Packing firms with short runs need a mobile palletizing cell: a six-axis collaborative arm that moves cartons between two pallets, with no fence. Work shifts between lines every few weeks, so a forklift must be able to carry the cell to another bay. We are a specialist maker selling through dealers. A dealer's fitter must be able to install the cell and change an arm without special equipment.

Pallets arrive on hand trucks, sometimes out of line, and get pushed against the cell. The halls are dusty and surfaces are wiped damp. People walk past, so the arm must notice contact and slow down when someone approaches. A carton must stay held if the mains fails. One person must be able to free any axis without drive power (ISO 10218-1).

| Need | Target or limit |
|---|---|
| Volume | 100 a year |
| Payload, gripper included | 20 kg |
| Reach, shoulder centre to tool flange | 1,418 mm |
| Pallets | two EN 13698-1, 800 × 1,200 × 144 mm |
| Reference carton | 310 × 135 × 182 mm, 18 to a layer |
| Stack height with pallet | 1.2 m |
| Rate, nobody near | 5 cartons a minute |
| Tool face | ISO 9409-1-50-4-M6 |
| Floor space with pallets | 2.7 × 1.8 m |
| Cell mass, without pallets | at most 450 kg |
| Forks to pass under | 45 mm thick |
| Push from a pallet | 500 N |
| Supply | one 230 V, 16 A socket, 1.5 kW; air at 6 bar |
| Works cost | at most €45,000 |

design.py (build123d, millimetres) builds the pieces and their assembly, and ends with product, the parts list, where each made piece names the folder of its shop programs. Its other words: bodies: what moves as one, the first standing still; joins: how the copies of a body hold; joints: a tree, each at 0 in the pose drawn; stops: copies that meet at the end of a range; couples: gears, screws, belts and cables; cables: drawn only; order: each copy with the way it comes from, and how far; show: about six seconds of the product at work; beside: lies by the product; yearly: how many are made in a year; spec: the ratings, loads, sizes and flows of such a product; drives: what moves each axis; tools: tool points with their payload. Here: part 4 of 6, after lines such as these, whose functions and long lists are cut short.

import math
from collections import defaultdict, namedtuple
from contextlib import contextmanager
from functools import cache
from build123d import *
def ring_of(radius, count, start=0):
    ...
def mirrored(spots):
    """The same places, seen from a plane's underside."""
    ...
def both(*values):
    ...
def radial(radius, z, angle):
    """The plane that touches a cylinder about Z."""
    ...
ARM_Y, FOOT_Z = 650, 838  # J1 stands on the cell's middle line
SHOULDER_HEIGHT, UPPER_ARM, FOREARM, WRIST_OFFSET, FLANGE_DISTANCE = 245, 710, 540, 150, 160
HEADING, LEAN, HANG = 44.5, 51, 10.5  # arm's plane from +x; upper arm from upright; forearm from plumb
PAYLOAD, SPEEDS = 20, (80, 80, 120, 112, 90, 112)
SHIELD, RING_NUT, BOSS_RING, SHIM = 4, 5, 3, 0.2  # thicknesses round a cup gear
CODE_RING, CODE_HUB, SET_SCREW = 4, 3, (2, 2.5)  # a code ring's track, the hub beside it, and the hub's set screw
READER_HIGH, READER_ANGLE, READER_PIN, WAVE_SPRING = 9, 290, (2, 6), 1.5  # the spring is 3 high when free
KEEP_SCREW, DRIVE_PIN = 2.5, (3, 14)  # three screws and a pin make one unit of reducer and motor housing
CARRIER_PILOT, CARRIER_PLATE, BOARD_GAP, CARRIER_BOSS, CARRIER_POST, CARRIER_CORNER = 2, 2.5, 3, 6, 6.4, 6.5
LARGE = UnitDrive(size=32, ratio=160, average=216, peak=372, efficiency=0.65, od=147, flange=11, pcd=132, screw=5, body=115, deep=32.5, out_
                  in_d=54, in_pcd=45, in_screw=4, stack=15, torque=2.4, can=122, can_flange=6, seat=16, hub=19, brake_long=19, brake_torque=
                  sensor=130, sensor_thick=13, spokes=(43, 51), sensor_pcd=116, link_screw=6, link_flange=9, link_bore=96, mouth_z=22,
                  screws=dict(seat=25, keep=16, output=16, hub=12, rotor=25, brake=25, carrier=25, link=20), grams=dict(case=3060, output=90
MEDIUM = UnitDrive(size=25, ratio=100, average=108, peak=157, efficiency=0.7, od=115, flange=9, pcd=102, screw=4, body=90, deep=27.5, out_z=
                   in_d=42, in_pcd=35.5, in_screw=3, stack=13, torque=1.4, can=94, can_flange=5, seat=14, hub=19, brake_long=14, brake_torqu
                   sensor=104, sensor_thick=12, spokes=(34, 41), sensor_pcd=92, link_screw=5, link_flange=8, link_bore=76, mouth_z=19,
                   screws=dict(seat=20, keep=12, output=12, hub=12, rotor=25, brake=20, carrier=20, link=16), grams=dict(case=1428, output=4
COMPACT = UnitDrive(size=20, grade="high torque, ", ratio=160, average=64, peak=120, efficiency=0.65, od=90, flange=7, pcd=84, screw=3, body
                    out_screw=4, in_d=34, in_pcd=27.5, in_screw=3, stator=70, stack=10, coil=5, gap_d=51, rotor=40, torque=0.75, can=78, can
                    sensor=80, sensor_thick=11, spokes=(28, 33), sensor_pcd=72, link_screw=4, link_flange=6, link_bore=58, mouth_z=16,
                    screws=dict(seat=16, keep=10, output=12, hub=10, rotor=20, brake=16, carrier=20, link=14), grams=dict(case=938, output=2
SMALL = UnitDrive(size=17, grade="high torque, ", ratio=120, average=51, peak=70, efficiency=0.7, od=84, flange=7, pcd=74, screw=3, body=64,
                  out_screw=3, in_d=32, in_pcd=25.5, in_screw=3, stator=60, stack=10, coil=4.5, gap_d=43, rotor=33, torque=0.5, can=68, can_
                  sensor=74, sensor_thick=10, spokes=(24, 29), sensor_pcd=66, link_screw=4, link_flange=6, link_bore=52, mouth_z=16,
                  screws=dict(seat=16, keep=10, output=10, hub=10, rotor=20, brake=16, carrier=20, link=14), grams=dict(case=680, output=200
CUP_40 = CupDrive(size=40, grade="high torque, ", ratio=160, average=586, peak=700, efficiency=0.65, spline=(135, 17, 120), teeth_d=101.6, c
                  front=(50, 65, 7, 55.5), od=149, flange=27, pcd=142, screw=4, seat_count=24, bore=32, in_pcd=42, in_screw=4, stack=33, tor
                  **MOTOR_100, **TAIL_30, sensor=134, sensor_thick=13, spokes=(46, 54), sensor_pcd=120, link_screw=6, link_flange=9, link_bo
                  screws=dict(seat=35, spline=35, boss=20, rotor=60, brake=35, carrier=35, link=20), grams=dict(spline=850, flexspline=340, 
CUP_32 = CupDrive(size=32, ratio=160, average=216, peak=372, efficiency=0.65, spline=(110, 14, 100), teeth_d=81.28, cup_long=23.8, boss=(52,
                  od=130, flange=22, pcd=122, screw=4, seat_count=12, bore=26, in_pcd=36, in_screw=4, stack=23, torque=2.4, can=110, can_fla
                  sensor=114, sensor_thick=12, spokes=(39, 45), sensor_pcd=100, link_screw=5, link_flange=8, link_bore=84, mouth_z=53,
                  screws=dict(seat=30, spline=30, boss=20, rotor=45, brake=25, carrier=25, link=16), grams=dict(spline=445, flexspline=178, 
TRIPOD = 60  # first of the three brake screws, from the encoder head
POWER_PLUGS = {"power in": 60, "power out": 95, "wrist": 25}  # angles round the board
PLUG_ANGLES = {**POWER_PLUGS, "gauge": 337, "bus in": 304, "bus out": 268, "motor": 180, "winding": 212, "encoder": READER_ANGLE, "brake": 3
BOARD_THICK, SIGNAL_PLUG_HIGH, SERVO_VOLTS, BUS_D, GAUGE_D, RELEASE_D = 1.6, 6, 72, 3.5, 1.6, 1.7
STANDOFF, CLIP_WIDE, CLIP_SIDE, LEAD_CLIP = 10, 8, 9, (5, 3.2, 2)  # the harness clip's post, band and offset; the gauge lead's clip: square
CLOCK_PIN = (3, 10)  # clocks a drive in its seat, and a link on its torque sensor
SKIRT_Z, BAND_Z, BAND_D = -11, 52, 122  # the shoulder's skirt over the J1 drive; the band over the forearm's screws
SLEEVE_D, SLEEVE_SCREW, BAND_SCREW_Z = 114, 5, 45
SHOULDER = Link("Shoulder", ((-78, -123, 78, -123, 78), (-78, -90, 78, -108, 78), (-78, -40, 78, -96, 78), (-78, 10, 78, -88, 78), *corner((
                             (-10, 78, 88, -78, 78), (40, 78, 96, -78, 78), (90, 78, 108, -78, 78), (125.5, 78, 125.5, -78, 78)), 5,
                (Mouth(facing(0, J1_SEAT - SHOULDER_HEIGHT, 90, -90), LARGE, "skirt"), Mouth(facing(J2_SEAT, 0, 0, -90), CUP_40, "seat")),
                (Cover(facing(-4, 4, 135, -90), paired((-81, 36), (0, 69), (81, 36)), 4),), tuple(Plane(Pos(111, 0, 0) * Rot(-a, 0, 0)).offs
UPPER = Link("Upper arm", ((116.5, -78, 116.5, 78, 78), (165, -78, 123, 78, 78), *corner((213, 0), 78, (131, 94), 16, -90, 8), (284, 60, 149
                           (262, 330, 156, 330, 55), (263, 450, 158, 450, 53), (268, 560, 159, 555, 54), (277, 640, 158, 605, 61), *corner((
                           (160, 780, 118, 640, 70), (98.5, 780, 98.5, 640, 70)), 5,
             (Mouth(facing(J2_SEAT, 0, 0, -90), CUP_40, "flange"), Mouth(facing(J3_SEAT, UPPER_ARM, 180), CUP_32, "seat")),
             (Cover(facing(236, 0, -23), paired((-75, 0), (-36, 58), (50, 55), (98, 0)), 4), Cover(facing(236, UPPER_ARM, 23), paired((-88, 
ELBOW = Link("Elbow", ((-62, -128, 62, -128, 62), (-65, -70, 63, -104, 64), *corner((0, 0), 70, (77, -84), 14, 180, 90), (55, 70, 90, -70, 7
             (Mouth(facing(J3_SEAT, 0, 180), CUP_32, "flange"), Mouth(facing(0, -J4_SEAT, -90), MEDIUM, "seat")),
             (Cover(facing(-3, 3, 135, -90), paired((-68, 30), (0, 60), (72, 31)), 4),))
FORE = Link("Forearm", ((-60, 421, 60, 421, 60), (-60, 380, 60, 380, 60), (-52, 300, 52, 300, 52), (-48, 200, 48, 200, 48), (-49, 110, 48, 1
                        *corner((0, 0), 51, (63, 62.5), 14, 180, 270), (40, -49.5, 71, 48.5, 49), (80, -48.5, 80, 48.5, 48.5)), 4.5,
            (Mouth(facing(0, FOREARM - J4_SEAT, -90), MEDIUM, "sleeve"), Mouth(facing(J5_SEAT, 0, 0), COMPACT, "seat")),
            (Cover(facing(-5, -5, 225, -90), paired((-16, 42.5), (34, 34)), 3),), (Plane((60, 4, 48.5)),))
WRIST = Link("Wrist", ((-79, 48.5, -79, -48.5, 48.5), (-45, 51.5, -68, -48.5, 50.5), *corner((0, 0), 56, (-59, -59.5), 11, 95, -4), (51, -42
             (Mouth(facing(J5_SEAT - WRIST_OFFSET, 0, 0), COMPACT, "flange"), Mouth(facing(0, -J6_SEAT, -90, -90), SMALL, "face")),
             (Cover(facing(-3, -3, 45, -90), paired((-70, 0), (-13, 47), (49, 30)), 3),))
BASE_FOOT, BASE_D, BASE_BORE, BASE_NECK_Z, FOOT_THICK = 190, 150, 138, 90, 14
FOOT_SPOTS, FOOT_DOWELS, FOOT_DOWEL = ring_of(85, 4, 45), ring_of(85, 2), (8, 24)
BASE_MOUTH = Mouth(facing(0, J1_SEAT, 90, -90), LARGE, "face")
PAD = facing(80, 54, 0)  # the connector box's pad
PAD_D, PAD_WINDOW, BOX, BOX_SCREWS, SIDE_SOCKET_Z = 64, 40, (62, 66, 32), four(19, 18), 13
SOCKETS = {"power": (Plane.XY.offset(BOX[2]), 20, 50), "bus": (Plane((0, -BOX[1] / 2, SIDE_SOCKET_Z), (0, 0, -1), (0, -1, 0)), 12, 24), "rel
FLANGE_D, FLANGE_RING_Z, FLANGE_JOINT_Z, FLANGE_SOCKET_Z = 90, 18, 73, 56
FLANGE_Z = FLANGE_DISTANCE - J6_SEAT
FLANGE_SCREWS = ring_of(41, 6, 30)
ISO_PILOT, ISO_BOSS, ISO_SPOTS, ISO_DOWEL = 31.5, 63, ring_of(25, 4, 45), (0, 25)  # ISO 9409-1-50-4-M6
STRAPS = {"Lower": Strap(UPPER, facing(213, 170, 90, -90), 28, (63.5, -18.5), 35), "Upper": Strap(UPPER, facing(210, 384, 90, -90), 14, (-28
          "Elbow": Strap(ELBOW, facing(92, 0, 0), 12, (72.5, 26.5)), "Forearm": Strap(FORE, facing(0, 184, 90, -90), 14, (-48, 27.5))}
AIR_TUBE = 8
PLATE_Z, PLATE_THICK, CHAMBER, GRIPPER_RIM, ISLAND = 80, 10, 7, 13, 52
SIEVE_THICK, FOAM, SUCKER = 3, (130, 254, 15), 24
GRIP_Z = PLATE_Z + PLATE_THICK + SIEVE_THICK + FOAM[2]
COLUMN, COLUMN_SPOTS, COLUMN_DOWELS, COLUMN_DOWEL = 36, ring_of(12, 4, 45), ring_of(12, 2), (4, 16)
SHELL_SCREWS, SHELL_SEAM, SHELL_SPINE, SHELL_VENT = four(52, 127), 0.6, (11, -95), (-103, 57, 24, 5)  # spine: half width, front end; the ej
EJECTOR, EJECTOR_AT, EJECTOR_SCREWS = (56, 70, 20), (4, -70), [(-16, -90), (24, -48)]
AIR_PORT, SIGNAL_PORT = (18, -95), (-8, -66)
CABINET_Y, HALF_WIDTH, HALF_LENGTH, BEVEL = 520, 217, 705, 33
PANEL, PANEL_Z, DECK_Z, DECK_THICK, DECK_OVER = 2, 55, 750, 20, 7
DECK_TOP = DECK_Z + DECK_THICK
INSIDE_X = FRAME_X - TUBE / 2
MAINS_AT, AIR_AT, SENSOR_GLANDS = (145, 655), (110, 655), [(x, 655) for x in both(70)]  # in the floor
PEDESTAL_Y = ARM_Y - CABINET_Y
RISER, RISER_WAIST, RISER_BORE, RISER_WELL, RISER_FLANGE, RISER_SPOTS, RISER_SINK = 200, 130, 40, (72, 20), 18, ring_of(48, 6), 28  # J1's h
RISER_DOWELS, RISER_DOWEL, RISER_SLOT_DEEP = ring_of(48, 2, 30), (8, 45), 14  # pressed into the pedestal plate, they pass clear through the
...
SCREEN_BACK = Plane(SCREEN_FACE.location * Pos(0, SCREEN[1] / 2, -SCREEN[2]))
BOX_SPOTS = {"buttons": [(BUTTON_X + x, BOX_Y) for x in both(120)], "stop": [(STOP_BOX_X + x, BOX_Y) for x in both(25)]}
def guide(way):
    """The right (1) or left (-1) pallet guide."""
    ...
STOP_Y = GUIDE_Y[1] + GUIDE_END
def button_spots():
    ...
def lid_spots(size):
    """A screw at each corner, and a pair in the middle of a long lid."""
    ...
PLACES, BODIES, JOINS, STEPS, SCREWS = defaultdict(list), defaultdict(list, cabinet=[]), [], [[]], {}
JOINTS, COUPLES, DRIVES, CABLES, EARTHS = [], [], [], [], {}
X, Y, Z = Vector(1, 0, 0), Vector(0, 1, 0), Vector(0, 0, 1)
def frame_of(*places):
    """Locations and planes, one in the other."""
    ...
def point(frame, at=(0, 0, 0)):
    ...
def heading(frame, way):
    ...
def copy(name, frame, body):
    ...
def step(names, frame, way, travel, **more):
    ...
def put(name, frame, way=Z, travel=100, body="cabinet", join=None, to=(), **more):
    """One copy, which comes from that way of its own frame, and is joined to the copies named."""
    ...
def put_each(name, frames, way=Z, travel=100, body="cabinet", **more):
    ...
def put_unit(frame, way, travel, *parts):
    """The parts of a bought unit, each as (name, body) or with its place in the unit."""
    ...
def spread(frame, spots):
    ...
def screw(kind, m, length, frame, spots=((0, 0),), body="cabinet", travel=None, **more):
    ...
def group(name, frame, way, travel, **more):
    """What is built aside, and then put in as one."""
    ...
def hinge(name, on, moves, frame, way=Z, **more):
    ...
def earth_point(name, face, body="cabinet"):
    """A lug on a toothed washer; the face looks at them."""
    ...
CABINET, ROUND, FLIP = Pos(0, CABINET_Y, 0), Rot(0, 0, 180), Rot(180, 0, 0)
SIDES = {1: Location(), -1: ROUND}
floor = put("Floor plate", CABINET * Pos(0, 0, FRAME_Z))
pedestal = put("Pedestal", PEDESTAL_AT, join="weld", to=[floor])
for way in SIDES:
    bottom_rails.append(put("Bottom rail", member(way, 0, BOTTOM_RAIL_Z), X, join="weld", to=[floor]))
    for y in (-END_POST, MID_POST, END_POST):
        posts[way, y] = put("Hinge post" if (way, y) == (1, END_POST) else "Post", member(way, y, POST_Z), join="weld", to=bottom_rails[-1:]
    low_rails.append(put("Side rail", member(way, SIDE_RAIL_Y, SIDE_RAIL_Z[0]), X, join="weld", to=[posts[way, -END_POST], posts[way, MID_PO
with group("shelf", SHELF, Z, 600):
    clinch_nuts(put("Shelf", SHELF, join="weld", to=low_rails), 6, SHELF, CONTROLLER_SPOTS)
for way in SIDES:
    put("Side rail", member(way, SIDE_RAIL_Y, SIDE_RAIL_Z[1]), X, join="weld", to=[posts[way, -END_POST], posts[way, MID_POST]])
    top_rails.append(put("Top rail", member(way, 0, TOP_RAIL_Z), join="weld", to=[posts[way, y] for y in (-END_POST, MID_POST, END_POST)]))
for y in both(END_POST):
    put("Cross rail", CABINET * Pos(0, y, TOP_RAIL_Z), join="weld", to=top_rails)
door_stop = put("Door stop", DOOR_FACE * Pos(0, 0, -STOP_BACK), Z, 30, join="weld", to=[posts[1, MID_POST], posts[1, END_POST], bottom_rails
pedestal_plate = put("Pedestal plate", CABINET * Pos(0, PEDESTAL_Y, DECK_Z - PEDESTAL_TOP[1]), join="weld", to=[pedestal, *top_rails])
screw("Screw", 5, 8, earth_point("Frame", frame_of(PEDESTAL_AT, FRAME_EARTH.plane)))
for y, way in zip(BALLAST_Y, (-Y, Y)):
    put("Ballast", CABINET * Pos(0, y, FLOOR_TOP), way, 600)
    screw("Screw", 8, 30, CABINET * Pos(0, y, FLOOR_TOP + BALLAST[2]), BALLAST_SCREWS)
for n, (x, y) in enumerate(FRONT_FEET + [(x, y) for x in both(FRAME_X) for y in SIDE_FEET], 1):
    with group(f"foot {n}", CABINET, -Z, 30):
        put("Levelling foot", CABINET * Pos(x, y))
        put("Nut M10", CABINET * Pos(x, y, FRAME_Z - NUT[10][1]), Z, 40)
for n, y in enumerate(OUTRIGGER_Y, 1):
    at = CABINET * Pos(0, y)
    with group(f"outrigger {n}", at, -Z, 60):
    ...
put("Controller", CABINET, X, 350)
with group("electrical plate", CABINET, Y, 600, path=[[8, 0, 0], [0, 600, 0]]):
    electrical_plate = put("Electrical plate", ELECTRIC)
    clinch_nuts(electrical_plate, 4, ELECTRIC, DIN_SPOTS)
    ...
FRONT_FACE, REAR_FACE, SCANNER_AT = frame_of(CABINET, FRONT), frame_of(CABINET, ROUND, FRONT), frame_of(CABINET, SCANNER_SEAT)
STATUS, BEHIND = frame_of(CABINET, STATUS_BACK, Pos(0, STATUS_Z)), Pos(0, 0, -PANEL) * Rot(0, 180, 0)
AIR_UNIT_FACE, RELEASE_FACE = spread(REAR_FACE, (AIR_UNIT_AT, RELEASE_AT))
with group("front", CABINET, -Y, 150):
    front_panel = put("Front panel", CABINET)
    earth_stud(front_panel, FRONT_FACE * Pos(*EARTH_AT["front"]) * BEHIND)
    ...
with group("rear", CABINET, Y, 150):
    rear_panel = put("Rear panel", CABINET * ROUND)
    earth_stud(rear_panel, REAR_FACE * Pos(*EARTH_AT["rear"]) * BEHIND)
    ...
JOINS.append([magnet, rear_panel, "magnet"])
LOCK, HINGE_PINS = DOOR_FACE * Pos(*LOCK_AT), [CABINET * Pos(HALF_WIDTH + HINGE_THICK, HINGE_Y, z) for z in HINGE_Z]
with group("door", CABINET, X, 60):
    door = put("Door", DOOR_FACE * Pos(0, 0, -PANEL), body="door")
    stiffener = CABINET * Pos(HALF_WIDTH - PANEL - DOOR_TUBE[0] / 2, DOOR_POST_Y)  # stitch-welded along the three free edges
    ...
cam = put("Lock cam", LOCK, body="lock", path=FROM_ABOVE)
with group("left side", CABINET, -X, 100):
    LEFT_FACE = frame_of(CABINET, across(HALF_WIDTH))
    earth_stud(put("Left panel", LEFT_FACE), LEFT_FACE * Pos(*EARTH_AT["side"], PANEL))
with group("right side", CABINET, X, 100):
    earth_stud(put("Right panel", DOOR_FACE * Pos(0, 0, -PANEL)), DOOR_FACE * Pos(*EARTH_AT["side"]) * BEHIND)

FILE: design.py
hinge("door", "cabinet", "door", HINGE_PINS[0], range=[0, 180], after={"lock": 90, "J1": -35}, holds_by="hand")
hinge("lock", "door", "lock", LOCK, range=[0, 90], holds_by=[cam, door_stop])

# ---------------------------------------------------------------- pallet guides
REAR = Plane((0, STOP_Y + STOP_THICK, 0), (-1, 0, 0), (0, 1, 0))
for way, hand in ((1, "Right"), (-1, "Left")):
    with group(f"{hand.lower()} guide", CABINET, way * X, 150):
        rail = put(f"{hand} guide", CABINET)
        put("Flare", CABINET * Pos(way * GUIDE_X, GUIDE_Y[0], GUIDE_HIGH / 2) * Rot(0, 90 - 90 * way, 0), -Y, join="weld", to=[rail])
        put("Guide end", frame_of(CABINET, front(STOP_Y) if way > 0 else REAR.offset(-STOP_THICK - GUIDE_END)), -way * Z, join="weld", to=[rail])
    screw("Button screw", 6, 12, frame_of(CABINET, side(way * GUIDE_X)), guide(way).cut[0].spots)
    put(f"{hand} stop", CABINET, Y)
    screw("Screw", 8, 20, frame_of(CABINET, REAR), [(-way * x, z) for x, z in STOP_SPOTS])
    put("Pallet sensor", frame_of(CABINET, REAR, Pos(-way * PALLET_X, SENSOR_Z)), Z, 20)

# ---------------------------------------------------------------- deck and console
DECK, ARM_AXIS = CABINET * Pos(0, 0, DECK_TOP), Pos(0, ARM_Y, DECK_TOP)
with group("deck", DECK, Z, 100):
    deck = put("Deck", DECK * Pos(0, 0, -DECK_THICK))
    screw("Screw", 5, 10, earth_point("Deck", frame_of(DECK, Pos(0, 0, -DECK_THICK), DECK_EARTH.plane)))
screw("Countersunk screw", 5, 25, DECK, DECK_SPOTS)
for name, spot in DECK_ENTRIES.items():
    put(f"{name} cable entry", DECK * Pos(*spot), Z, 40)
put("Deck mat", ARM_AXIS, join="glue", to=[deck])
for spot in RISER_DOWELS:
    put("Riser dowel", ARM_AXIS * Pos(*spot, -DECK_THICK - 13), Z, 50, join="press", to=[pedestal_plate])
riser = put("Riser", ARM_AXIS)
screw("Screw", 10, 75, ARM_AXIS * Pos(0, 0, RISER_HIGH - RISER_SINK), RISER_SPOTS)
BAR_FACE, SCREEN_SEAT = frame_of(CABINET, BAR), frame_of(CABINET, SCREEN_BACK)
BUTTON_STATION, STOP_STATION = BAR_FACE * Pos(BUTTON_X, BOX_Y), BAR_FACE * Pos(STOP_BOX_X, BOX_Y)
GLAND_PLANE = Plane((-BUTTON_BOX[0] / 2, 0, BOX_BASE + 14), (0, 1, 0), (-1, 0, 0))
with group("button bar", CABINET, Z, 60):
    put("Button bracket", CABINET)
    put_unit(BUTTON_STATION, Z, 60, ("Button box", "cabinet"), ("Button box lid", "cabinet"), ("Box gland", "cabinet", GLAND_PLANE),
             *((name, "cabinet", Pos(x, y, BUTTON_BOX[2])) for colour, (x, y) in zip(BUTTONS, button_spots()) for name in ("Button bezel", f"{colour} button")),
             *(("Button box screw", "cabinet", Pos(x, y, BUTTON_BOX[2] - 2)) for x, y in lid_spots(BUTTON_BOX)))
    stop = put_unit(STOP_STATION, Z, 60, ("Stop box", "cabinet"), ("Stop box lid", "cabinet"), ("Stop collar", "cabinet", Pos(0, 0, STOP_BOX[2])), ("Stop button", "stop button", Pos(0, 0, STOP_BOX[2])),
                    ("Stop box plug", "cabinet", Plane((STOP_BOX[0] / 2, 0, BOX_BASE), (0, 1, 0), (1, 0, 0))), *(("Stop box screw", "cabinet", Pos(x, y, STOP_BOX[2] - 2)) for x, y in lid_spots(STOP_BOX)))
    screw("Button screw", 4, 12, BAR_FACE * Pos(0, 0, -BRACKET_THICK) * FLIP, [(x, -y) for x, y in BOX_SPOTS["buttons"] + BOX_SPOTS["stop"]])
JOINTS.append({"name": "stop button", "type": "slide", "on": "cabinet", "moves": "stop button", "at": point(STOP_STATION, (0, 0, STOP_BOX[2])), "axis": heading(STOP_STATION, -Z), "range": [0, STOP_STROKE], "holds_by": stop[2:4]})
put("Name plate", CABINET)
screw("Button screw", 6, 16, DECK * Pos(0, 0, 2 * BRACKET_THICK), CONSOLE_SCREWS)
put("Foot plate", DECK * Pos(0, FOOT_PLATE_Y))
with group("screen", CABINET, Z, 100):
    put("Screen stand", CABINET)
    put_unit(SCREEN_SEAT, Z, 50, ("Screen", "cabinet"), ("Screen glass", "cabinet", Pos(0, 0, SCREEN[2])))
    screw("Screw", 4, 12, SCREEN_SEAT * Pos(0, 0, -HEAVY_BRACKET) * FLIP, VESA)
screw("Screw", 6, 35, CABINET * Pos(0, 0, STAND_Z + HEAVY_BRACKET), STAND_SCREWS)
cradle = put("Pendant cradle", CABINET * Pos(0, PENDANT_Y))
screw("Button screw", 6, 12, DECK * Pos(0, PENDANT_Y, PANEL), CRADLE_SCREWS)
TABLET = frame_of(CABINET, Plane((PENDANT_AT[0], PENDANT_Y, PENDANT_AT[1]), (0, 1, 0), (1, 0, 1)), Pos(0, PENDANT[1] / 2))
pendant = put_unit(TABLET, Z, 60, ("Pendant", "cabinet"), ("Pendant glass", "cabinet", Pos(0, 0, PENDANT[2])), ("Pendant stop", "cabinet", Pos(-PENDANT[0] / 2 - 16, 0, PENDANT[2])))
JOINS.append([pendant[0], cradle, "rests"])

# ---------------------------------------------------------------- arm: the frames of its links
BASE = Pos(0, ARM_Y, FOOT_Z) * Rot(0, 0, -90) * Rot(90, 0, 0)
FRAMES = {"Shoulder": Pos(0, ARM_Y, FOOT_Z + SHOULDER_HEIGHT) * Rot(0, 0, HEADING - 90) * Rot(90, 0, 0)}
FRAMES["Upper arm"] = FRAMES["Shoulder"] * Rot(-LEAN, 0, 0)
FRAMES["Elbow"] = FRAMES["Upper arm"] * Pos(0, UPPER_ARM, 0) * Rot(LEAN + HANG, 0, 0)
FRAMES["Forearm"] = FRAMES["Elbow"] * Pos(0, -FOREARM, 0)
FRAMES["Wrist"] = FRAMES["Forearm"] * Rot(-HANG, 0, 0) * Pos(WRIST_OFFSET, 0, 0)
LINKS = (SHOULDER, UPPER, ELBOW, FORE, WRIST)
SEATS = [frame_of(BASE, BASE_MOUTH.plane)] + [frame_of(FRAMES[link.name], link.mouths[1].plane) for link in LINKS]
FLANGE = Pos(SEATS[5].position) * Rot(0, 180, 0)
OUTPUTS = [frame_of(FRAMES[link.name], link.mouths[0].plane) for link in LINKS] + [FLANGE]
CHAIN = ["cabinet", *(link.name.lower() for link in LINKS), "flange"]
SIZES = (LARGE, CUP_40, CUP_32, MEDIUM, COMPACT, SMALL)
TRAVEL, DRAWN = (360, 360, 540, 380, 360, 450), (HEADING - 90, -LEAN, 90 - HANG, 0, -HANG, 0)  # each axis, and where it stands from the middle of its travel
COVER_NAMES = {"Upper arm": ("Lower cap", "Upper cap")}


def cover_names(link):
    return COVER_NAMES.get(link.name, (f"{link.name} cap",))


def put_bearing(name, sizes, frame, way, outer_body, inner_body):
    return put_unit(frame, way, 50, (f"{name} outer {sizes[0]}", outer_body), (f"{name} inner {sizes[0]}", inner_body))


def put_rotor(drive, at, shaft, fixed, rotor):
    """Screws the shaft to the gear's input, and puts magnets and tail bearing on it."""
    screw("Screw", drive.in_screw, drive.screws["rotor"], at * Pos(0, 0, drive.input_z - drive.hub) * FLIP, input_holes(drive).spots, rotor)
    magnets = put(f"Rotor {drive.tag}", at, -Z, 70, rotor, "glue", [shaft])
    _, inner_ring = put_bearing("Bearing", drive.bearing, at * Pos(0, 0, drive.back_z + WAVE_SPRING), -Z, fixed, rotor)
    JOINS.append([inner_ring, shaft, "press"])
    return magnets


def put_stator(name, drive, at, fixed):
    """The housing slides over the tail bearing, which floats in it."""
    with group(f"{name} stator", at, -Z, 120):
        housing = put(f"Motor housing {drive.tag}", at, body=fixed)
        if not drive.cup:
            put("Drive pin", at * Pos(drive.pcd / 2, 0, 3.5 - DRIVE_PIN[1]), Z, 30, fixed, "press", [housing])
        stator = put(f"Stator {drive.tag}", at, Z, 80, fixed, "glue", [housing])
    return stator


def build_on_unit(name, drive, at, out, fixed, turning, rotor):
    """Gives the gear's input and output, the motor's two parts, the rotor shaft, and what will carry the cable tube."""
    _, output, wave = step([copy(f"Reducer case {drive.tag}", at, fixed), copy(f"Reducer output {drive.tag}", out, turning), copy(f"Reducer input {drive.tag}", at, rotor)], at, Z, 100)
    shaft = put(f"Rotor shaft {drive.tag}", at, -Z, 30, rotor)
    magnets = put_rotor(drive, at, shaft, fixed, rotor)
    stator = put_stator(name, drive, at, fixed)
    screw("Screw", KEEP_SCREW, drive.screws["keep"], at * Pos(0, 0, keep_screw_z(drive)), keep_circle(drive), fixed)
    return [wave, output], [stator, magnets], shaft, put(f"Tube hub {drive.tag}", out, Z, 20, turning)


def build_on_cup(name, drive, at, out, fixed, turning, rotor):
    """Builds the gear from its output bearing back; gives the same. The torque sensor is its output shaft."""
    tag, under = drive.tag, lambda frame, z: frame * Pos(0, 0, z) * FLIP
    housing = put(f"Gear housing {tag}", at, body=fixed)
    put("Clocking pin", at * Pos(drive.pcd / 2, 0, 6 - CLOCK_PIN[1]), -Z, 20, fixed, "press", [housing])
    put_bearing("Roller bearing", drive.roller, at * Pos(0, 0, drive.roller_z), Z, fixed, turning)
    put(f"Outer ring nut {tag}", at * Pos(0, 0, drive.roller_z + drive.roller[2]), Z, 20, fixed)
    sensor = put(f"Torque sensor {tag}", out, Z, 60, turning)
    put(f"Inner ring nut {tag}", under(out, drive.roller_z), Z, 70, turning)
    put(f"Friction shim {tag}", out * Pos(0, 0, drive.boss_z), -Z, 70, turning)
    flexspline = put(f"Flexspline {tag}", out, -Z, 70, turning)
    boss_ring = under(out, drive.boss_z - boss_thick(drive))
    put(f"Boss ring {tag}", boss_ring, Z, 70, turning)
    screw("Screw", drive.gear_screw, drive.screws["boss"], boss_ring * Pos(0, 0, BOSS_RING), boss_circle(drive), turning, 70)
    put(f"Circular spline {tag}", at, -Z, 40, fixed)
    with group(f"{name} shaft", at, -Z, 50):
        shaft = put(f"Rotor shaft {tag}", at, body=rotor)
        with group(f"{name} shield", at, Z, 30):
            put(f"End shield {tag}", at, body=fixed)
            _, inner_ring = put_bearing("Bearing", drive.front, at * Pos(0, 0, drive.front_z), -Z, fixed, rotor)
            put(f"Front ring nut {tag}", under(at, drive.front_z), Z, 20, fixed)
        JOINS.append([inner_ring, shaft, "press"])
        put(f"Bearing spacer {tag}", at * Pos(0, 0, drive.front_z + drive.front[2]), Z, 20, rotor)
        wave = put(f"Wave generator {tag}", at, Z, 30, rotor)
        put(f"Shaft seal {tag}", at, Z, 20, rotor, "glue", [wave])
        magnets = put_rotor(drive, at, shaft, fixed, rotor)
    stator = put_stator(name, drive, at, fixed)
    screw("Screw", drive.gear_screw, drive.screws["spline"], under(at, -drive.can_flange), screw_circle(drive.spline[2]), fixed, 80)
    return [wave, flexspline], [stator, magnets], shaft, sensor


def put_code_ring(drive, frame, body, output):
    """Its set screw bears on the cable tube, or on a flat of the rotor shaft."""
    put(f"{'Output' if output else 'Motor'} code ring {drive.bearing[0]}", frame * Pos(0, 0, drive.brake_z), -Z, 20, body)
    screw("Set screw", *SET_SCREW, frame_of(frame, Pos(0, 0, drive.brake_z), code_ring_hole(drive, output).plane), body=body)


def put_board(name, drive, at, fixed, turning):
    """The carrier, whose bearing slides on the cable tube; on it the board, and the two things that hold the harness."""
    under, (post, *spots) = lambda z: at * Pos(0, 0, z) * FLIP, board_circle(drive)
    with group(f"{name} carrier", at, -Z, 60):
        carrier = put(f"Board carrier {drive.brake_long}", at * Pos(0, 0, drive.foot_z), body=fixed)
        outer_ring, _ = put_bearing("Bearing", drive.tube_bearing, at * Pos(0, 0, drive.tube_z), Z, fixed, turning)
        JOINS.append([outer_ring, carrier, "press"])
    screw("Screw", 3, drive.screws["carrier"], under(carrier_screw_z(drive)), mirrored(carrier_circle(drive)), fixed)
    if drive.board == LARGE.board:
        put("Thermal pad", at * Pos(0, 0, drive.board_z), -Z, 20, fixed, "glue", [carrier])
    put(f"Driver board {drive.board}", under(drive.board_z), Z, 30, fixed)
    screw("Screw", 3, 6, under(drive.board_z - BOARD_THICK), spots, fixed)
    put(f"Standoff M3x{STANDOFF}", under(drive.board_z - BOARD_THICK) * Pos(*post), Z, 20, fixed)
    put(f"Harness grip {drive.bundle}", at * Pos(0, 0, drive.grip_z), -Z, 20, fixed, "press", [carrier])
    clip = under(drive.board_z - BOARD_THICK - STANDOFF) * Pos(*post)
    put(f"Harness clip {drive.bundle}", clip, Z, 20, fixed)
    screw("Screw", 3, 6, clip * Pos(0, 0, 2), body=fixed)


def mount_drive(n):
    """Builds joint n's drive on the bench, and screws it into its seat. All its screws and ring nuts are set with threadlocker, and its flanges with sealant."""
    drive, at, out, fixed, turning, name, rotor = SIZES[n], SEATS[n], OUTPUTS[n], CHAIN[n], CHAIN[n + 1], f"J{n + 1}", f"J{n + 1} rotor"
    tag, lengths, reader = drive.tag, drive.screws, at * Rot(0, 0, READER_ANGLE)
    with group(f"{name} drive", at, Z, 190):
        gear, motor, shaft, hub = (build_on_cup if drive.cup else build_on_unit)(name, drive, at, out, fixed, turning, rotor)
        put(f"Wave spring {drive.bearing[1]}", at * Pos(0, 0, drive.back_z), -Z, 50, fixed)
        with group(f"{name} brake", at, -Z, 50):
            brake, _ = put_unit(at, -Z, 40, (f"Brake {tag}", fixed, Rot(0, 0, READER_ANGLE)), (f"Brake disc {tag}", rotor))
            for frame in spread(reader * Pos(0, 0, drive.brake_z - READER_PIN[1] / 2), reader_pin_spots(drive)):
                put("Encoder pin", frame, -Z, 10, fixed, "press", [brake])
        screw("Screw", drive.brake_screw, lengths["brake"], reader * Pos(0, 0, drive.brake_z) * FLIP, ring_of(drive.brake_pcd / 2, 3, TRIPOD), fixed)
        put_code_ring(drive, at, rotor, output=False)
        put(f"Cable bush {drive.tube[0]}", out * Pos(0, 0, drive.hub_z), Z, 30, turning, "glue", [hub])
        put(f"Cable tube {tag}", out, -Z, 200, turning, "glue", [hub])
        put_code_ring(drive, out, turning, output=True)
        put(f"Encoder head {drive.bearing[0]}", reader * Pos(0, 0, drive.brake_z), -Z, 30, fixed)
        screw("Screw", 2, 8, reader * Pos(0, 0, drive.brake_z - 4) * FLIP, reader_holes(drive).spots, fixed)
        put_board(name, drive, at, fixed, turning)
    if turning == "flange":
        put("Flange ring", at, Z, 50, fixed)
        screw("Screw", drive.screw, lengths["seat"] + 2, at * Pos(0, 0, RING_WEB[1]), seat_circle(drive), fixed)
    else:
        screw("Screw", drive.screw, lengths["seat"], at * Pos(0, 0, drive.flange), seat_circle(drive), fixed, 100)
    sensor = hub
    if not drive.cup:
        sensor = put(f"Torque sensor {tag}", out, Z, 40, turning)
        screw("Screw", drive.out_screw, lengths["output"], out * Pos(0, 0, drive.rim_z - 1 - drive.out_screw), output_holes(drive).spots, turning)
        screw("Screw", 2.5, lengths["hub"], out * Pos(0, 0, drive.rim_z - 1), hub_circle(drive), turning)
    if turning != "forearm":
        put("Clocking pin", out * Pos(drive.sensor_pcd / 2, 0, drive.rim_z + 4 - CLOCK_PIN[1]), Z, 20, turning, "press", [sensor])
    put(f"Gauge foil {tag}", out, Z, 20, turning, "glue", [sensor])
    put("Lead clip", out * Pos(lead_clip_x(drive), 0, drive.rim_z - 1), Z, 20, turning, "glue", [sensor])
    hinge(name, fixed, turning, at * Pos(0, 0, drive.roller_z + drive.roller[2] / 2 if drive.cup else drive.out_z / 2), range=[-TRAVEL[n] / 2 - DRAWN[n], TRAVEL[n] / 2 - DRAWN[n]])
    hinge(rotor, fixed, rotor, at * Pos(0, 0, drive.wall_z - 2))
    COUPLES.append({"follows": rotor, "drive": name, "ratio": -drive.ratio, "between": gear, "unit": True})
    DRIVES.append({"joint": name, "by": motor, "rated": drive.rated, "peak": drive.peak, "speed": SPEEDS[n], "brake": True})

def mount_link(n, name, frame):
    """Puts a link, with its seal, on joint n's torque sensor."""
    drive, out, body = SIZES[n], OUTPUTS[n], CHAIN[n + 1]
    with group(body, out, Z, 100):
        link = put(name, frame, body=body)
        if n:
            put(f"Joint seal {drive.tag}", out * Pos(0, 0, FLANGE_RING_Z - 5 if body == "flange" else drive.spigot_z), -Z, 20, body, "glue", [link])
    if body == "forearm":
        for plane in sleeve_planes(SLEEVE_D - 0.2):
            screw("Countersunk screw", SLEEVE_SCREW, 12, frame_of(out, plane), body=body)
        for half in SIDES.values():
            put("Band half", out * half, Y, 80, body)
            for a in (45, 135):
                screw("Countersunk screw", 3, 10, frame_of(out, half, radial(BAND_D / 2 - 0.6, BAND_SCREW_Z, a)), body=body)
    else:
        screw("Screw", drive.link_screw, drive.screws["link"], out * Pos(0, 0, drive.flange_z), link_circle(drive), body)


# The base is finished on the bench, where J1's leads are plugged through its open foot; then it goes on the riser's dowels
CONNECTORS, LIGHT = frame_of(BASE, PAD), frame_of(BASE, BASE_AXIS.offset(BASE_NECK_Z))
for x, y in FOOT_DOWELS:
    put("Foot dowel", frame_of(BASE, BASE_AXIS, Pos(x, y, -14)), Z, 30, join="press", to=[riser])
with group("base", BASE, Y, 100):
    base = put("Base", BASE, Y)
    with group("light ring", LIGHT, Z, 60):
        light_ring = put("Light ring", LIGHT)
        put("Light strip", LIGHT, join="glue", to=[light_ring], in_place="wound")
    JOINS.append([light_ring, base, "glue"])
    put("Joint seal 32", SEATS[0] * Pos(0, 0, SKIRT_Z + 0.5), Z, 30, join="glue", to=[base])
    mount_drive(0)
    put("Connector box", CONNECTORS)
    screw("Screw", 4, 35, CONNECTORS * Pos(0, 0, BOX[2] - 4.5), BOX_SCREWS)
    for name, (face, *_) in zip(("Base connector", "Bus connector", "Release connector"), SOCKETS.values()):
        put(name, frame_of(CONNECTORS, face), Z, 20)
screw("Screw", 8, 30, frame_of(BASE, BASE_AXIS.offset(FOOT_THICK)), FOOT_SPOTS)
for n, link in enumerate(LINKS):
    mount_link(n, link.name, FRAMES[link.name])
    mount_drive(n + 1)
mount_link(5, "Flange housing", FLANGE)
FLANGE_SOCKETS = [frame_of(FLANGE, radial(FLANGE_D / 2 - 1, FLANGE_SOCKET_Z, a)) for a in (0, 180)]
put("Flange socket", FLANGE_SOCKETS[0], Z, 20, "flange")
put("Angle plug", FLANGE_SOCKETS[1], Z, 20, "flange")
tool_flange = put("Tool flange", FLANGE, Z, 30, "flange")
put("Hole plug", FLANGE * Pos(0, 0, FLANGE_Z - 6), Z, 20, "flange", "press", [tool_flange])
screw("Button screw", 4, 16, FLANGE * Pos(0, 0, FLANGE_Z - 3), FLANGE_SCREWS, "flange")
for link in LINKS:
    for cover, name in zip(link.covers, cover_names(link)):
        face, body = frame_of(FRAMES[link.name], cover.plane), link.name.lower()
        put(f"{name} gasket", face, Z, 80, body)
        put(name, FRAMES[link.name], cover.plane.z_dir, 80, body)
        screw("Screw", cover.screw, {3: 8, 4: 10}[cover.screw], face * Pos(0, 0, cover.screw), cover.spots, body)

# ---------------------------------------------------------------- gripper and straps
TOOL = FLANGE * Pos(0, 0, FLANGE_Z)
put("Dowel", TOOL * Pos(*ISO_DOWEL, -10), Z, 20, "flange", "press", [tool_flange])
put("Gripper adapter", TOOL, Z, 30, "flange")
screw("Screw", 6, 16, TOOL * Pos(0, 0, 8), ISO_SPOTS, "flange")
AIR_FITTING, GRIPPER_SOCKET = (TOOL * Pos(x, y, PLATE_Z - EJECTOR[2]) * FLIP for x, y in (AIR_PORT, SIGNAL_PORT))
with group("gripper", TOOL, Z, 120):
    plate = put("Gripper plate", TOOL, body="flange")
    for spot in COLUMN_DOWELS:
        put("Gripper dowel", TOOL * Pos(*spot, PLATE_BOTTOM - COLUMN_DOWEL[1]), -Z, 20, "flange", "press", [plate])
    put("O-ring", TOOL * Pos(*EJECTOR_AT, PLATE_Z - 0.75), -Z, 20, "flange")
    put("Ejector", TOOL, -Z, 40, "flange")
    screw("Screw", 4, 25, frame_of(TOOL, EJECTOR_TOP), [(x, -y) for x, y in EJECTOR_SCREWS], "flange")
    put("Air fitting", AIR_FITTING, Z, 20, "flange")
    put("Gripper socket", GRIPPER_SOCKET, Z, 20, "flange")
    put("Gripper shell", TOOL, -Z, 90, "flange")
    screw("Screw", 4, 12, TOOL * Pos(0, 0, PLATE_Z - 5) * FLIP, SHELL_SCREWS, "flange")
    sieve = put("Sieve", TOOL * Pos(0, 0, PLATE_BOTTOM), Z, 30, "flange", "glue", [plate])
    put("Foam pad", TOOL * Pos(0, 0, PLATE_BOTTOM + SIEVE_THICK), Z, 30, "flange", "glue", [sieve])
    put("Bumper", TOOL, Z, 50, "flange", "glue", [plate])
screw("Screw", 5, 16, TOOL * Pos(0, 0, PLATE_BOTTOM - 4), COLUMN_SPOTS, "flange")
for name, strap in STRAPS.items():  # they close by hook and loop
    put(f"{name} strap", frame_of(FRAMES[strap.link.name], strap.plane), body=strap.link.name.lower(), join="tie", to=[f"{strap.link.name}-1"], in_place="wound")

# ---------------------------------------------------------------- the work: eighteen cartons to a layer, each layer the mirror of the one below
LONG, SHORT = (size + CARTON_GAP for size in CARTON[:2])
STACK_AT = (-727, 590)
LAYER = [(-1.5 * SHORT, SHORT * (k - 3.5), True) for k in range(8)] + [(LONG / 2 + SHORT * i, LONG * (k + 0.5) - 4 * SHORT, False) for i in (-1, 0, 1) for k in range(3)] + [(LONG / 2, 3.5 * SHORT, True)]
put("Floor duct", CABINET * Pos(DUCT_X, 0))
MAINS_PLUG = CABINET * Pos(DUCT_X + 700, DUCT_Y[1] + 150, 18) * Rot(0, 0, -90)
put("Mains plug", MAINS_PLUG)
AIR_COUPLING = CABINET * Pos(DUCT_X + 330, DUCT_Y[1] + 200, 9) * Rot(0, 90, 0)
put("Air coupling", AIR_COUPLING, -X)
pallets = put_each("Pallet", [Pos(x, 0) for x in both(PALLET_X)], -Y, 1500)


def stack(places, layer, under):
    """Lays cartons, each given as (x, y, crosswise), on those under them; gives their outlines."""
    names = put_each("Carton", [Pos(x, y, PALLET[2] + layer * CARTON[2]) * Rot(0, 0, 0 if crosswise else 90) for x, y, crosswise in places], Z, 200)
    laid = [(name, x, y, *CARTON[:2][::1 if crosswise else -1]) for name, (x, y, crosswise) in zip(names, places)]
    JOINS.extend([a[0], b[0], "rests"] for a in laid for b in under if all(abs(a[i] - b[i]) < (a[i + 2] + b[i + 2]) / 2 - 10 for i in (1, 2)))
    return laid


left, right = ([(name, x, PALLET[1] / 2, *PALLET[:2])] for name, x in zip(pallets, both(PALLET_X)))
for layer, way in enumerate((1, -1, 1, -1)):
    left = stack([(STACK_AT[0] + way * x, STACK_AT[1] + y, crosswise) for x, y, crosswise in LAYER], layer, left)
stack([(-515, 428 + SHORT * k, True) for k in range(6)] + [(-580, 200, False)], 4, left)
stack([(974, 390 + SHORT * k, True) for k in range(6)] + [(783 + SHORT * k, 158, False) for k in range(2)] + [(730, 1040, False)], 0, right)
put("Carton", TOOL * Pos(0, 0, GRIP_Z + CARTON[2]) * FLIP * Rot(0, 0, 90), -Z, 50, "flange")


# ================================================================ cables
def cable(d, finish, *legs):
    """Each leg is a body, a frame, and points in that frame."""
    stops = [(body, Vector(point(frame, at))) for body, frame, points in legs for at in points]
    ways = [b - a for (_, a), (_, b) in zip(stops, stops[1:])]
    ways = [(a + b).normalized() for a, b in zip(ways[:1] + ways, ways + ways[-1:])]
    CABLES.append({"d": d, "finish": finish, "through": [[body, [round(v, 2) for v in at], [round(v, 4) + 0.0 for v in way]] for (body, at), way in zip(stops, ways)]})


def bends(radius, *corners):
    """The points of a run of straights, with a bend of that radius at each corner."""
    corners, points = [Vector(c) for c in corners], [corners[0]]
    for a, b, c in zip(corners, corners[1:], corners[2:]):
        come, go = (b - a).normalized(), (c - b).normalized()
        half = math.radians(come.get_angle(go)) / 2
        back = radius * math.tan(half)
        points += [b - come * back, b + (go - come).normalized() * radius * (1 / math.cos(half) - 1), b + go * back]
    points = [Vector(p) for p in points + [corners[-1]]]
    return [tuple(p) for p, before in zip(points, [None] + points) if before is None or (p - before).length > 0.5]


def plug(drive, name, out=0):
    """Where a lead leaves a plug on the board's outer face."""
    return Vector(*plug_spot(drive, name, out), drive.board_z - BOARD_THICK - (drive.plug_high if name in POWER_PLUGS else SIGNAL_PLUG_HIGH))


def to_tube(n, start, d, frame, onward):
    """From a plug of joint n, in a loop, through the grip; it runs up the tube to that point of the frame."""
    drive = SIZES[n]
    x, y, _ = point(SEATS[n].inverse() * frame, onward)
    turn_z = min(start.Z, drive.grip_z - 1.5) - 3 * d - 0.3
    return CHAIN[n], SEATS[n], bends(3 * d + 0.1, start, (start.X, start.Y, turn_z), (x, y, turn_z), (x, y, drive.grip_z + CARRIER_BOSS))


def to_plug(link_plane, drive, corners, place, end, d):
    """One strand of the harness, in the drive's coordinates: round the link's corners, through the clip, and in a loop to its plug."""
    clip_x, clip_z = drive.board_pcd / 2, drive.board_z - BOARD_THICK - STANDOFF - drive.bundle / 2 - 1
    *line, last = [Vector(p.X, 0, p.Z) for p in (link_plane.to_local_coords(Vector(c)) for c in corners)]
    line += [Vector(last.X, 0, clip_z), Vector(clip_x - CLIP_WIDE / 2 - 2.5 * d, 0, clip_z)]
    sides = [(b - a).normalized().cross(Y) for a, b in zip(line, line[1:])]
    run = [p + (a + b) * place[0] / (1 + a.dot(b)) + Y * (place[1] + CLIP_SIDE * (k > 1)) for k, (p, a, b) in enumerate(zip(line, sides[:1] + sides, sides + sides[-1:]))]
    over = Vector(end.X, end.Y, min(end.Z - 3 * d - 1.5, run[-1].Z))
    rise = [Vector(*tuple(0.58 * run[-1] + 0.42 * over)[:2], over.Z)] if run[-1].Z - over.Z > 6 else []
    return bends(3 * d + 0.1, *run, *rise, over, end)


# The harness is a bundle of loose FEP cores, which bears the joints' twist; each pole's two cores are drawn as one strand, the bus's eight as one, and the brake release's seven as one
# A strand: its plugs, its pin's place along the plug, its finish, and its place in the bundle
STRANDS = (("power", -3, "orange plastic", (1, 1)), ("power", 0, "black plastic", (-1, 1)), ("power", 3, "green plastic", (-1, -1)), ("bus", 0, "#74409c plastic", (1, -1)),
           ("release", 0, "#e08ab0 plastic", (0, 2)))
# Its corners in each link, from the joint before; the last one lies level with the next drive's clip
HARNESS = {"Base": [(PAD.origin.X + BOX[2] - 8, PAD.origin.Y), (58, PAD.origin.Y), (58, 0)], "Shoulder": [(0, -56), (0, -56)], "Upper arm": [(205, 0), (210, 560), (0, 635)], "Elbow": [(72, 0), (56, 0)],
           "Forearm": [(0, 150), (0, 55)], "Wrist": [(-44, 0), (-44, 0)]}
for kind, pin, finish, signs in STRANDS:
    for n, drive in enumerate(SIZES):
        d, link, before = {"power": drive.power_d, "bus": BUS_D, "release": RELEASE_D}[kind], LINKS[n - 1], SIZES[n - 1]
        place, end = [s * (BUS_D + drive.power_d + 0.2) / 4 for s in signs], plug(drive, f"{kind} in", pin)
        if n:
            run = to_plug(link.mouths[1].plane, drive, [link.mouths[0].plane.offset(before.out_z).origin, *HARNESS[link.name]], place, end, d)
            outlet = "wrist" if kind == "power" and drive.board < before.board else f"{kind} out"
            cable(d, finish, to_tube(n - 1, plug(before, outlet, pin), d, SEATS[n], run[0]), (CHAIN[n], SEATS[n], run))
        else:
            (x, y, z), *run = to_plug(BASE_MOUTH.plane, drive, HARNESS["Base"], place, end, d)
            side_x, side_y = PAD.origin.X + SIDE_SOCKET_Z + place[0], -math.copysign(BOX_POCKET[1] / 2, SOCKETS[kind][0].origin.Y)
            start = [(x, y, z)] if kind == "power" else bends(3 * d + 0.1, (side_x, side_y, z), (side_x, y, z), run[0])[:-1]
            cable(d, finish, ("cabinet", SEATS[0], [*start, *run]))
run = bends(3 * BUS_D + 0.1, (1, 0, SMALL.out_z), (1, 0, FLANGE_SOCKET_Z - 2), (7 - FLANGE_D / 2, 0, FLANGE_SOCKET_Z - 2))  # only the bus goes on to the flange
cable(BUS_D, "#74409c plastic", to_tube(5, plug(SMALL, "bus out"), BUS_D, FLANGE, run[0]), ("flange", FLANGE, run))
cable(3, "#74409c plastic", ("flange", FLANGE, [(x, 0, FLANGE_SOCKET_Z + 2) for x in both(FLANGE_D / 2 - 7)]))
for n, drive in enumerate(SIZES):
    fixed, coil_z, plug_z = (CHAIN[n], SEATS[n]), drive.stack_z - drive.stack - drive.coil, drive.board_z + SIGNAL_PLUG_HIGH
    cable(drive.lead_hole - 0.5, "red plastic", (*fixed, [(*plug_spot(drive, "motor"), z) for z in (coil_z, drive.board_z + LARGE.plug_high)]))
    cable(1.2, "white plastic", (*fixed, [(*plug_spot(drive, "winding"), z) for z in (coil_z, plug_z)]))
    for beside in both(0.75):
        at, coil = SEATS[n] * Rot(0, 0, PLUG_ANGLES["brake"]), drive.brake_z + 4
        cable(1.2, "black plastic", (CHAIN[n], at, bends(3.7, (drive.brake / 2 - 0.3, beside, coil), (drive.lead_r, beside, coil), (drive.lead_r, beside, plug_z + 3))))
    cable(1.8, "grey plastic", (CHAIN[n], SEATS[n] * Rot(0, 0, READER_ANGLE), bends(5.5, (drive.tail / 2 + 12, 0, drive.brake_z - 2), (drive.lead_r, 0, drive.brake_z - 2), (drive.lead_r, 0, plug_z))))
    x, eye_z = 1 - drive.bundle / 2, drive.rim_z - 1 + LEAD_CLIP[2]
    run = [*bends(3 * GAUGE_D + 0.1, (x, 0, drive.out_z), (x, 0, eye_z), (lead_clip_x(drive) - LEAD_CLIP[0] / 2, 0, eye_z)), (2 - drive.spokes[1], 0, drive.rim_z + 0.1)]
    cable(GAUGE_D, "grey plastic", to_tube(n, plug(drive, "gauge"), GAUGE_D, OUTPUTS[n], run[0]), (CHAIN[n + 1], OUTPUTS[n], run))
for z in both(0.7):
    cable(1.2, "white plastic", ("cabinet", BASE, bends(4.5, (BASE_NECK / 2 + 1.2, BASE_NECK_Z + 9, z), (61.5, BASE_NECK_Z + 9, z), (61.5, 66, z), (PAD.origin.X + SIDE_SOCKET_Z + z, 58, -6),
                                                        (PAD.origin.X + SIDE_SOCKET_Z + z, 57, -BOX_POCKET[1] / 2))))

# Outside the arm: the gripper's lead, and the air tube with its loops at the shoulder and the wrist. The tube slides in the straps' eyes and in the deck, where a loop below pays it out for J1
WORLD, TOP_OF_FITTINGS = Location(), (0, 0, 44)
cable(5, "black rubber", ("flange", FLANGE_SOCKETS[1], [(-12, 0, 19), (-20, 0, 19)]), ("flange", WORLD, [(630, 988, 900), (604, 964, 917), (572, 942, 900), (574, 932, 850)]), ("flange", GRIPPER_SOCKET, [(0, 0, 56), TOP_OF_FITTINGS]))
AIR_X, AIR_Y = AIR_HOLE[0], PEDESTAL_Y + AIR_HOLE[1]


def in_cabinet(frame, at):
    return tuple(Vector(point(frame, at)) - CABINET.position)


def terminal(name, way, along=0):
    """A terminal on top (1) or underneath (-1) of a unit."""
    row, y, _, high, deep = UNITS[name]
    return -INSIDE_X + PANEL + deep / 2 - 5, ELECTRIC_Y + y + along, DIN_Z[row] + way * high / 2


def through_eye(name, way=1):
    strap = STRAPS[name]
    return strap.link.name.lower(), frame_of(FRAMES[strap.link.name], strap.plane, Pos(*strap.eye), Rot(strap.slant, 0, 0)), [(0, 0, way * z) for z in both(5)]


# The tube runs through the cabinet in one length, behind the filter: no valve, bowl or fitting is in there
AIR_INLET, AIR_OUTLET = (in_cabinet(AIR_UNIT_FACE, (x, *AIR_UNIT_PORT[1:])) for x in both(AIR_UNIT_PORT[0]))
cable(AIR_TUBE, "#dfe3e0 plastic",
      ("cabinet", CABINET, bends(25, AIR_OUTLET, (*AIR_OUTLET[:2], 180), (AIR_AT[0], AIR_OUTLET[1], 100), (AIR_AT[0], AIR_OUTLET[1], 6.2), (*AIR_AT, 6.2), (*AIR_AT, 170), (AIR_X + 20, 480, 503), (AIR_X + 20, 250, 503),
                                 (AIR_X + 20, 250, 250), (AIR_X + 20, AIR_Y, 250), (AIR_X, AIR_Y, 700), (AIR_X, AIR_Y, DECK_TOP + 30), (140, 12, DECK_TOP + 22))),
      ("cabinet", WORLD, [(207, 500, 807), (281, 500, 897), (308, 500, 1012)]), ("upper arm", FRAMES["Upper arm"], [(286, 135, -12)]), through_eye("Lower"),
      ("upper arm", FRAMES["Upper arm"], [(258, 253, 46), (222, 317, 63)]), through_eye("Upper"), ("upper arm", FRAMES["Upper arm"], [(165, 520, 62), (140, 630, 84), (126, 700, 92)]), through_eye("Elbow", -1),
      ("elbow", FRAMES["Elbow"], [(55, 80, 8), (10, 62, -50), (-40, 0, -68), (-55, -80, -48)]), ("forearm", FRAMES["Forearm"], [(-56, 330, -38)]), through_eye("Forearm", -1),
      ("forearm", WORLD, [(333, 1080, 1066), (305, 1080, 968), (336, 1080, 892)]), ("flange", WORLD, [(405, 1080, 871), (465, 1060, 902), (500, 985, 946), (535, 915, 915)]), ("flange", AIR_FITTING, [(0, 0, 70), TOP_OF_FITTINGS]))


def wire(d, finish, *corners):
    cable(d, finish, ("cabinet", CABINET, bends(3 * d + 1, *corners)))


def lead(name, way, along=0):
    """Out of a terminal and into the wire way above or below its rail."""
    x, y, _ = start = terminal(name, way, along)
    return [start, (x, y, WIRE_WAYS[UNITS[name][0] + (way < 0)])]


def link_units(d, finish, start, end):
    wire(d, finish, *lead(*start), *lead(*end)[::-1])


def to_controller(way_z, x, z):
    """Forward past the pedestal, to a socket in the controller's rear side."""
    return [(-110, -120, way_z), (x, -150, z), (x, CONTROLLER_Y + CONTROLLER[1] / 2, z)]


def into_lug(name):
    return [in_cabinet(EARTHS[name], (0, y, 2.2)) for y in (WIRE_WAYS[0] - EARTH_Z, LUG_LONG)]


WIRE_WAYS, CONTROLLER_REAR = (685, 500, 290), CONTROLLER_Y + CONTROLLER[1] / 2
SWITCH, CORE, MAINS_LINK = (-SWITCH_AT[0], HALF_LENGTH - 35), 3.5, 8  # a single core of 2.5 mm2; a cable of 3 x 1.5 mm2
wire(9, "white rubber", in_cabinet(MAINS_PLUG, (0, 0, 0)), (DUCT_X + 560, DUCT_Y[1] + 150, 6.7), (DUCT_X + 10, DUCT_Y[1] + 80, 6.7), (DUCT_X + 10, DUCT_Y[0], 6.7), (*MAINS_AT, 6.7), (*MAINS_AT, 480),
     (*terminal("Mains terminals", -1)[:2], 480), terminal("Mains terminals", -1))
wire(AIR_TUBE, "white plastic", in_cabinet(AIR_COUPLING, (0, 0, 0)), (DUCT_X + 200, DUCT_Y[1] + 200, 6.2), (DUCT_X - 15, DUCT_Y[1] + 120, 6.2), (*AIR_INLET[:2], 6.2), AIR_INLET)
link_units(CORE, "green plastic", ("Mains terminals", 1, -8), ("Terminal row", 1, 23))  # the supply's earth passes no switch
for pole, finish in enumerate(("brown plastic", "#6fa8dc plastic")):
    at_switch, at_breaker = (SWITCH[0], SWITCH[1] + 16 * pole - 8), 18 * pole - 9
    wire(CORE, finish, *lead("Mains terminals", 1, 8 * pole), (*at_switch, WIRE_WAYS[0]), (*at_switch, SWITCH_AT[1] + 23))
    wire(CORE, finish, (*at_switch, SWITCH_AT[1] - 23), (*at_switch, WIRE_WAYS[1]), *lead("Circuit breaker", -1, at_breaker)[::-1])
    link_units(CORE, finish, ("Circuit breaker", 1, at_breaker), ("Terminal row", 1, 50 + 5 * pole))
for start, end in ((("Terminal row", 1, 42), ("Contactor", 1, 10)), (("Terminal row", 1, 32), ("Power supply", 1))):
    link_units(MAINS_LINK, "black rubber", start, end)
wire(MAINS_LINK, "black rubber", *lead("Contactor", -1, 10), *to_controller(WIRE_WAYS[1], -20, 500))
wire(CORE, "green plastic", *lead("Terminal row", -1, 32), *to_controller(WIRE_WAYS[1], -35, 490))
wire(CORE, "green plastic", *lead("Terminal row", -1, 25), (-140, EARTH_AT["plate"][0], WIRE_WAYS[1]), in_cabinet(EARTHS["Electrical plate"], (0, 80, 32)), *into_lug("Electrical plate"))
UNDER_DECK_LUG = into_lug("Deck")[0][:2]  # this lug looks forward, so its core rises in front of it
for k, (name, *corners) in enumerate((("Rear panel",), ("Deck", UNDER_DECK_LUG), ("Frame",), ("Right panel", (130, 300), (130, EARTH_AT["side"][0])), ("Left panel", (-150, 300), (-150, EARTH_AT["side"][0])))):
    wire(CORE, "green plastic", *lead("Terminal row", 1, 14 - 4 * k), *((x, y, WIRE_WAYS[0]) for x, y in corners), *into_lug(name))
wire(CORE, "green plastic", *lead("Terminal row", 1, -6), *((x, y, WIRE_WAYS[0]) for x, y in ((-120, 300), (-120, -160), (-160, -690))), (-160, -690, 150), *into_lug("Front panel"))
cable(CORE, "green plastic", ("cabinet", CABINET, bends(3 * CORE + 1, *lead("Terminal row", 1, 18), (150, 600, WIRE_WAYS[0]), (150, 600, 640))),  # the door's has a loop
      ("cabinet", CABINET, [(150, 590, 480), (160, 540, 410), (175, 495, 470), (190, 500, 580)]), ("door", EARTHS["Door"], [(-25, 58, 8), (0, 35, 2.2), (0, LUG_LONG, 2.2)]))
for start, end in ((("Power supply", -1), ("Terminal row", -1, -40)), (("Terminal row", 1, -40), ("Safety relay", 1, 6)), (("Safety relay", -1, 6), ("Contactor", -1, -12)), (("Terminal row", -1, -25), ("Computer", 1, 25)),
                   (("Terminal row", -1, -10), ("Router", 1)), (("Terminal row", -1, 5), ("Brake release module", 1, 20)), (("Computer", -1, -20), ("Router", -1))):
    link_units(4, "blue plastic", start, end)
PRESSURE_GLAND, RELEASE_GLAND = spread(REAR_FACE, REAR_GLANDS)
wire(5, "blue plastic", in_cabinet(AIR_UNIT_FACE, (REAR_GLANDS[0][0] - AIR_UNIT_AT[0], -AIR_UNIT[1] / 2, 42)), *(in_cabinet(PRESSURE_GLAND, (0, 0, z)) for z in (42, -70)), (-20, 590, WIRE_WAYS[1]), *lead("Terminal row", -1, 10)[::-1])
wire(7, "black rubber", *(in_cabinet(RELEASE_FACE, at) for at in ((0, -RELEASE_STATION[1] / 2, 22), (0, -300, 22), (50, -300, 60))), *(in_cabinet(RELEASE_GLAND, (0, 0, z)) for z in (60, -60)),
     (-125, 620, WIRE_WAYS[2]), *lead("Brake release module", -1)[::-1])
wire(4, "blue plastic", *lead("Terminal row", 1, -14), (-FAN_AT[0], HALF_LENGTH - 30, WIRE_WAYS[0]), (-FAN_AT[0], HALF_LENGTH - 30, FAN_AT[1] + VENT / 2))
wire(5, "yellow plastic", *lead("Safety relay", -1, -6), *to_controller(WIRE_WAYS[1], 10, 470))
wire(7, "grey plastic", *lead("Terminal row", -1, 15), *to_controller(WIRE_WAYS[1], -30, 440))
wire(5, "#2f8fb8 plastic", *lead("Computer", -1, 20), *to_controller(WIRE_WAYS[2], 10, 290))
wire(5, "black rubber", in_cabinet(SCANNER_AT, (SCANNER[0] / 2 + 28, SCANNER[1] / 2 - 14, 40)), (130, -730, 80), (SCANNER_GROMMET[0], -735, SCANNER_GROMMET[1]), (SCANNER_GROMMET[0], -660, SCANNER_GROMMET[1]), (-120, -600, 115),
     (-120, -160, 115), (-20, -160, 250), (-20, CONTROLLER_REAR, 250))
wire(4, "red plastic", *lead("Encoder battery", -1), *to_controller(WIRE_WAYS[2], 30, 320))
STATUS_PLUG, STATUS_BEND = in_cabinet(STATUS, (0, 26, 18)), 12  # the lead turns up between its plug and the pane
cable(4, "grey plastic", ("cabinet", CABINET, bends(STATUS_BEND, STATUS_PLUG, *((0, STATUS_PLUG[1] - STATUS_BEND, z) for z in (STATUS_PLUG[2], 600)), (0, -180, 600), (0, -180, 540), (0, CONTROLLER_REAR, 540))))
for way, (x, y) in zip((-1, 1), SENSOR_GLANDS):
    wire(5, "black rubber", (way * PALLET_X, STOP_Y + STOP_THICK + 45, SENSOR_Z), (way * PALLET_X, 760, SENSOR_Z), (way * 690, 725, 20), (way * 120, 715, 20), (x, y, 20), (x, y, 130), (way * 110, 400, 130), (way * 110, -120, 130),
         (110 + 20 * way, -160, 240), (110 + 20 * way, CONTROLLER_REAR, 240))
ARM_HOLE, CONSOLE_HOLE, PENDANT_HOLE = DECK_ENTRIES.values()
SOCKET_FACES = {kind: frame_of(CONNECTORS, face) for kind, (face, *_) in SOCKETS.items()}
ARM_LEADS = ([in_cabinet(SOCKET_FACES["power"], (0, 0, SOCKETS["power"][2]))], [in_cabinet(SOCKET_FACES["bus"], (x, 0, 19)) for x in (-12, -45)],
             [in_cabinet(SOCKET_FACES["release"], (0, y, SOCKETS["release"][2] + z)) for y, z in ((0, 0), (0, 20), (-55, 20))])
ARM_LEAD_ENDS = [[(x, -120, 520), (x, CONTROLLER_REAR, 520)] for x in (46, 134)] + [[(-100, -40, 620), (-100, 60, WIRE_WAYS[1]), *lead("Brake release module", 1, -20)[::-1]]]
for (x, d), start, end in zip(ENTRY_CABLES["Arm"], ARM_LEADS, ARM_LEAD_ENDS):
    wire(d, "black rubber", *start, (x, ARM_HOLE[1], start[-1][2]), (x, ARM_HOLE[1], 680), *end)

BOX_GLAND = frame_of(BUTTON_STATION, GLAND_PLANE)
wire(8, "#c8ccd4 plastic", in_cabinet(BOX_GLAND, (0, 0, 2)), in_cabinet(BOX_GLAND, (0, 0, 45)), (-232, -700, 792), (-182, -580, 776), (-182, -285, 776), (-70, CONSOLE_HOLE[1], 810), (-9, CONSOLE_HOLE[1], 810), (-9, CONSOLE_HOLE[1], WIRE_WAYS[0]),
     (-120, -150, WIRE_WAYS[0]), *lead("Terminal row", 1, -27)[::-1])
wire(4, "yellow plastic", in_cabinet(STOP_STATION, (-STOP_BOX[0] / 2, 0, 14)), in_cabinet(BUTTON_STATION, (BUTTON_BOX[0] / 2, 0, 14)))
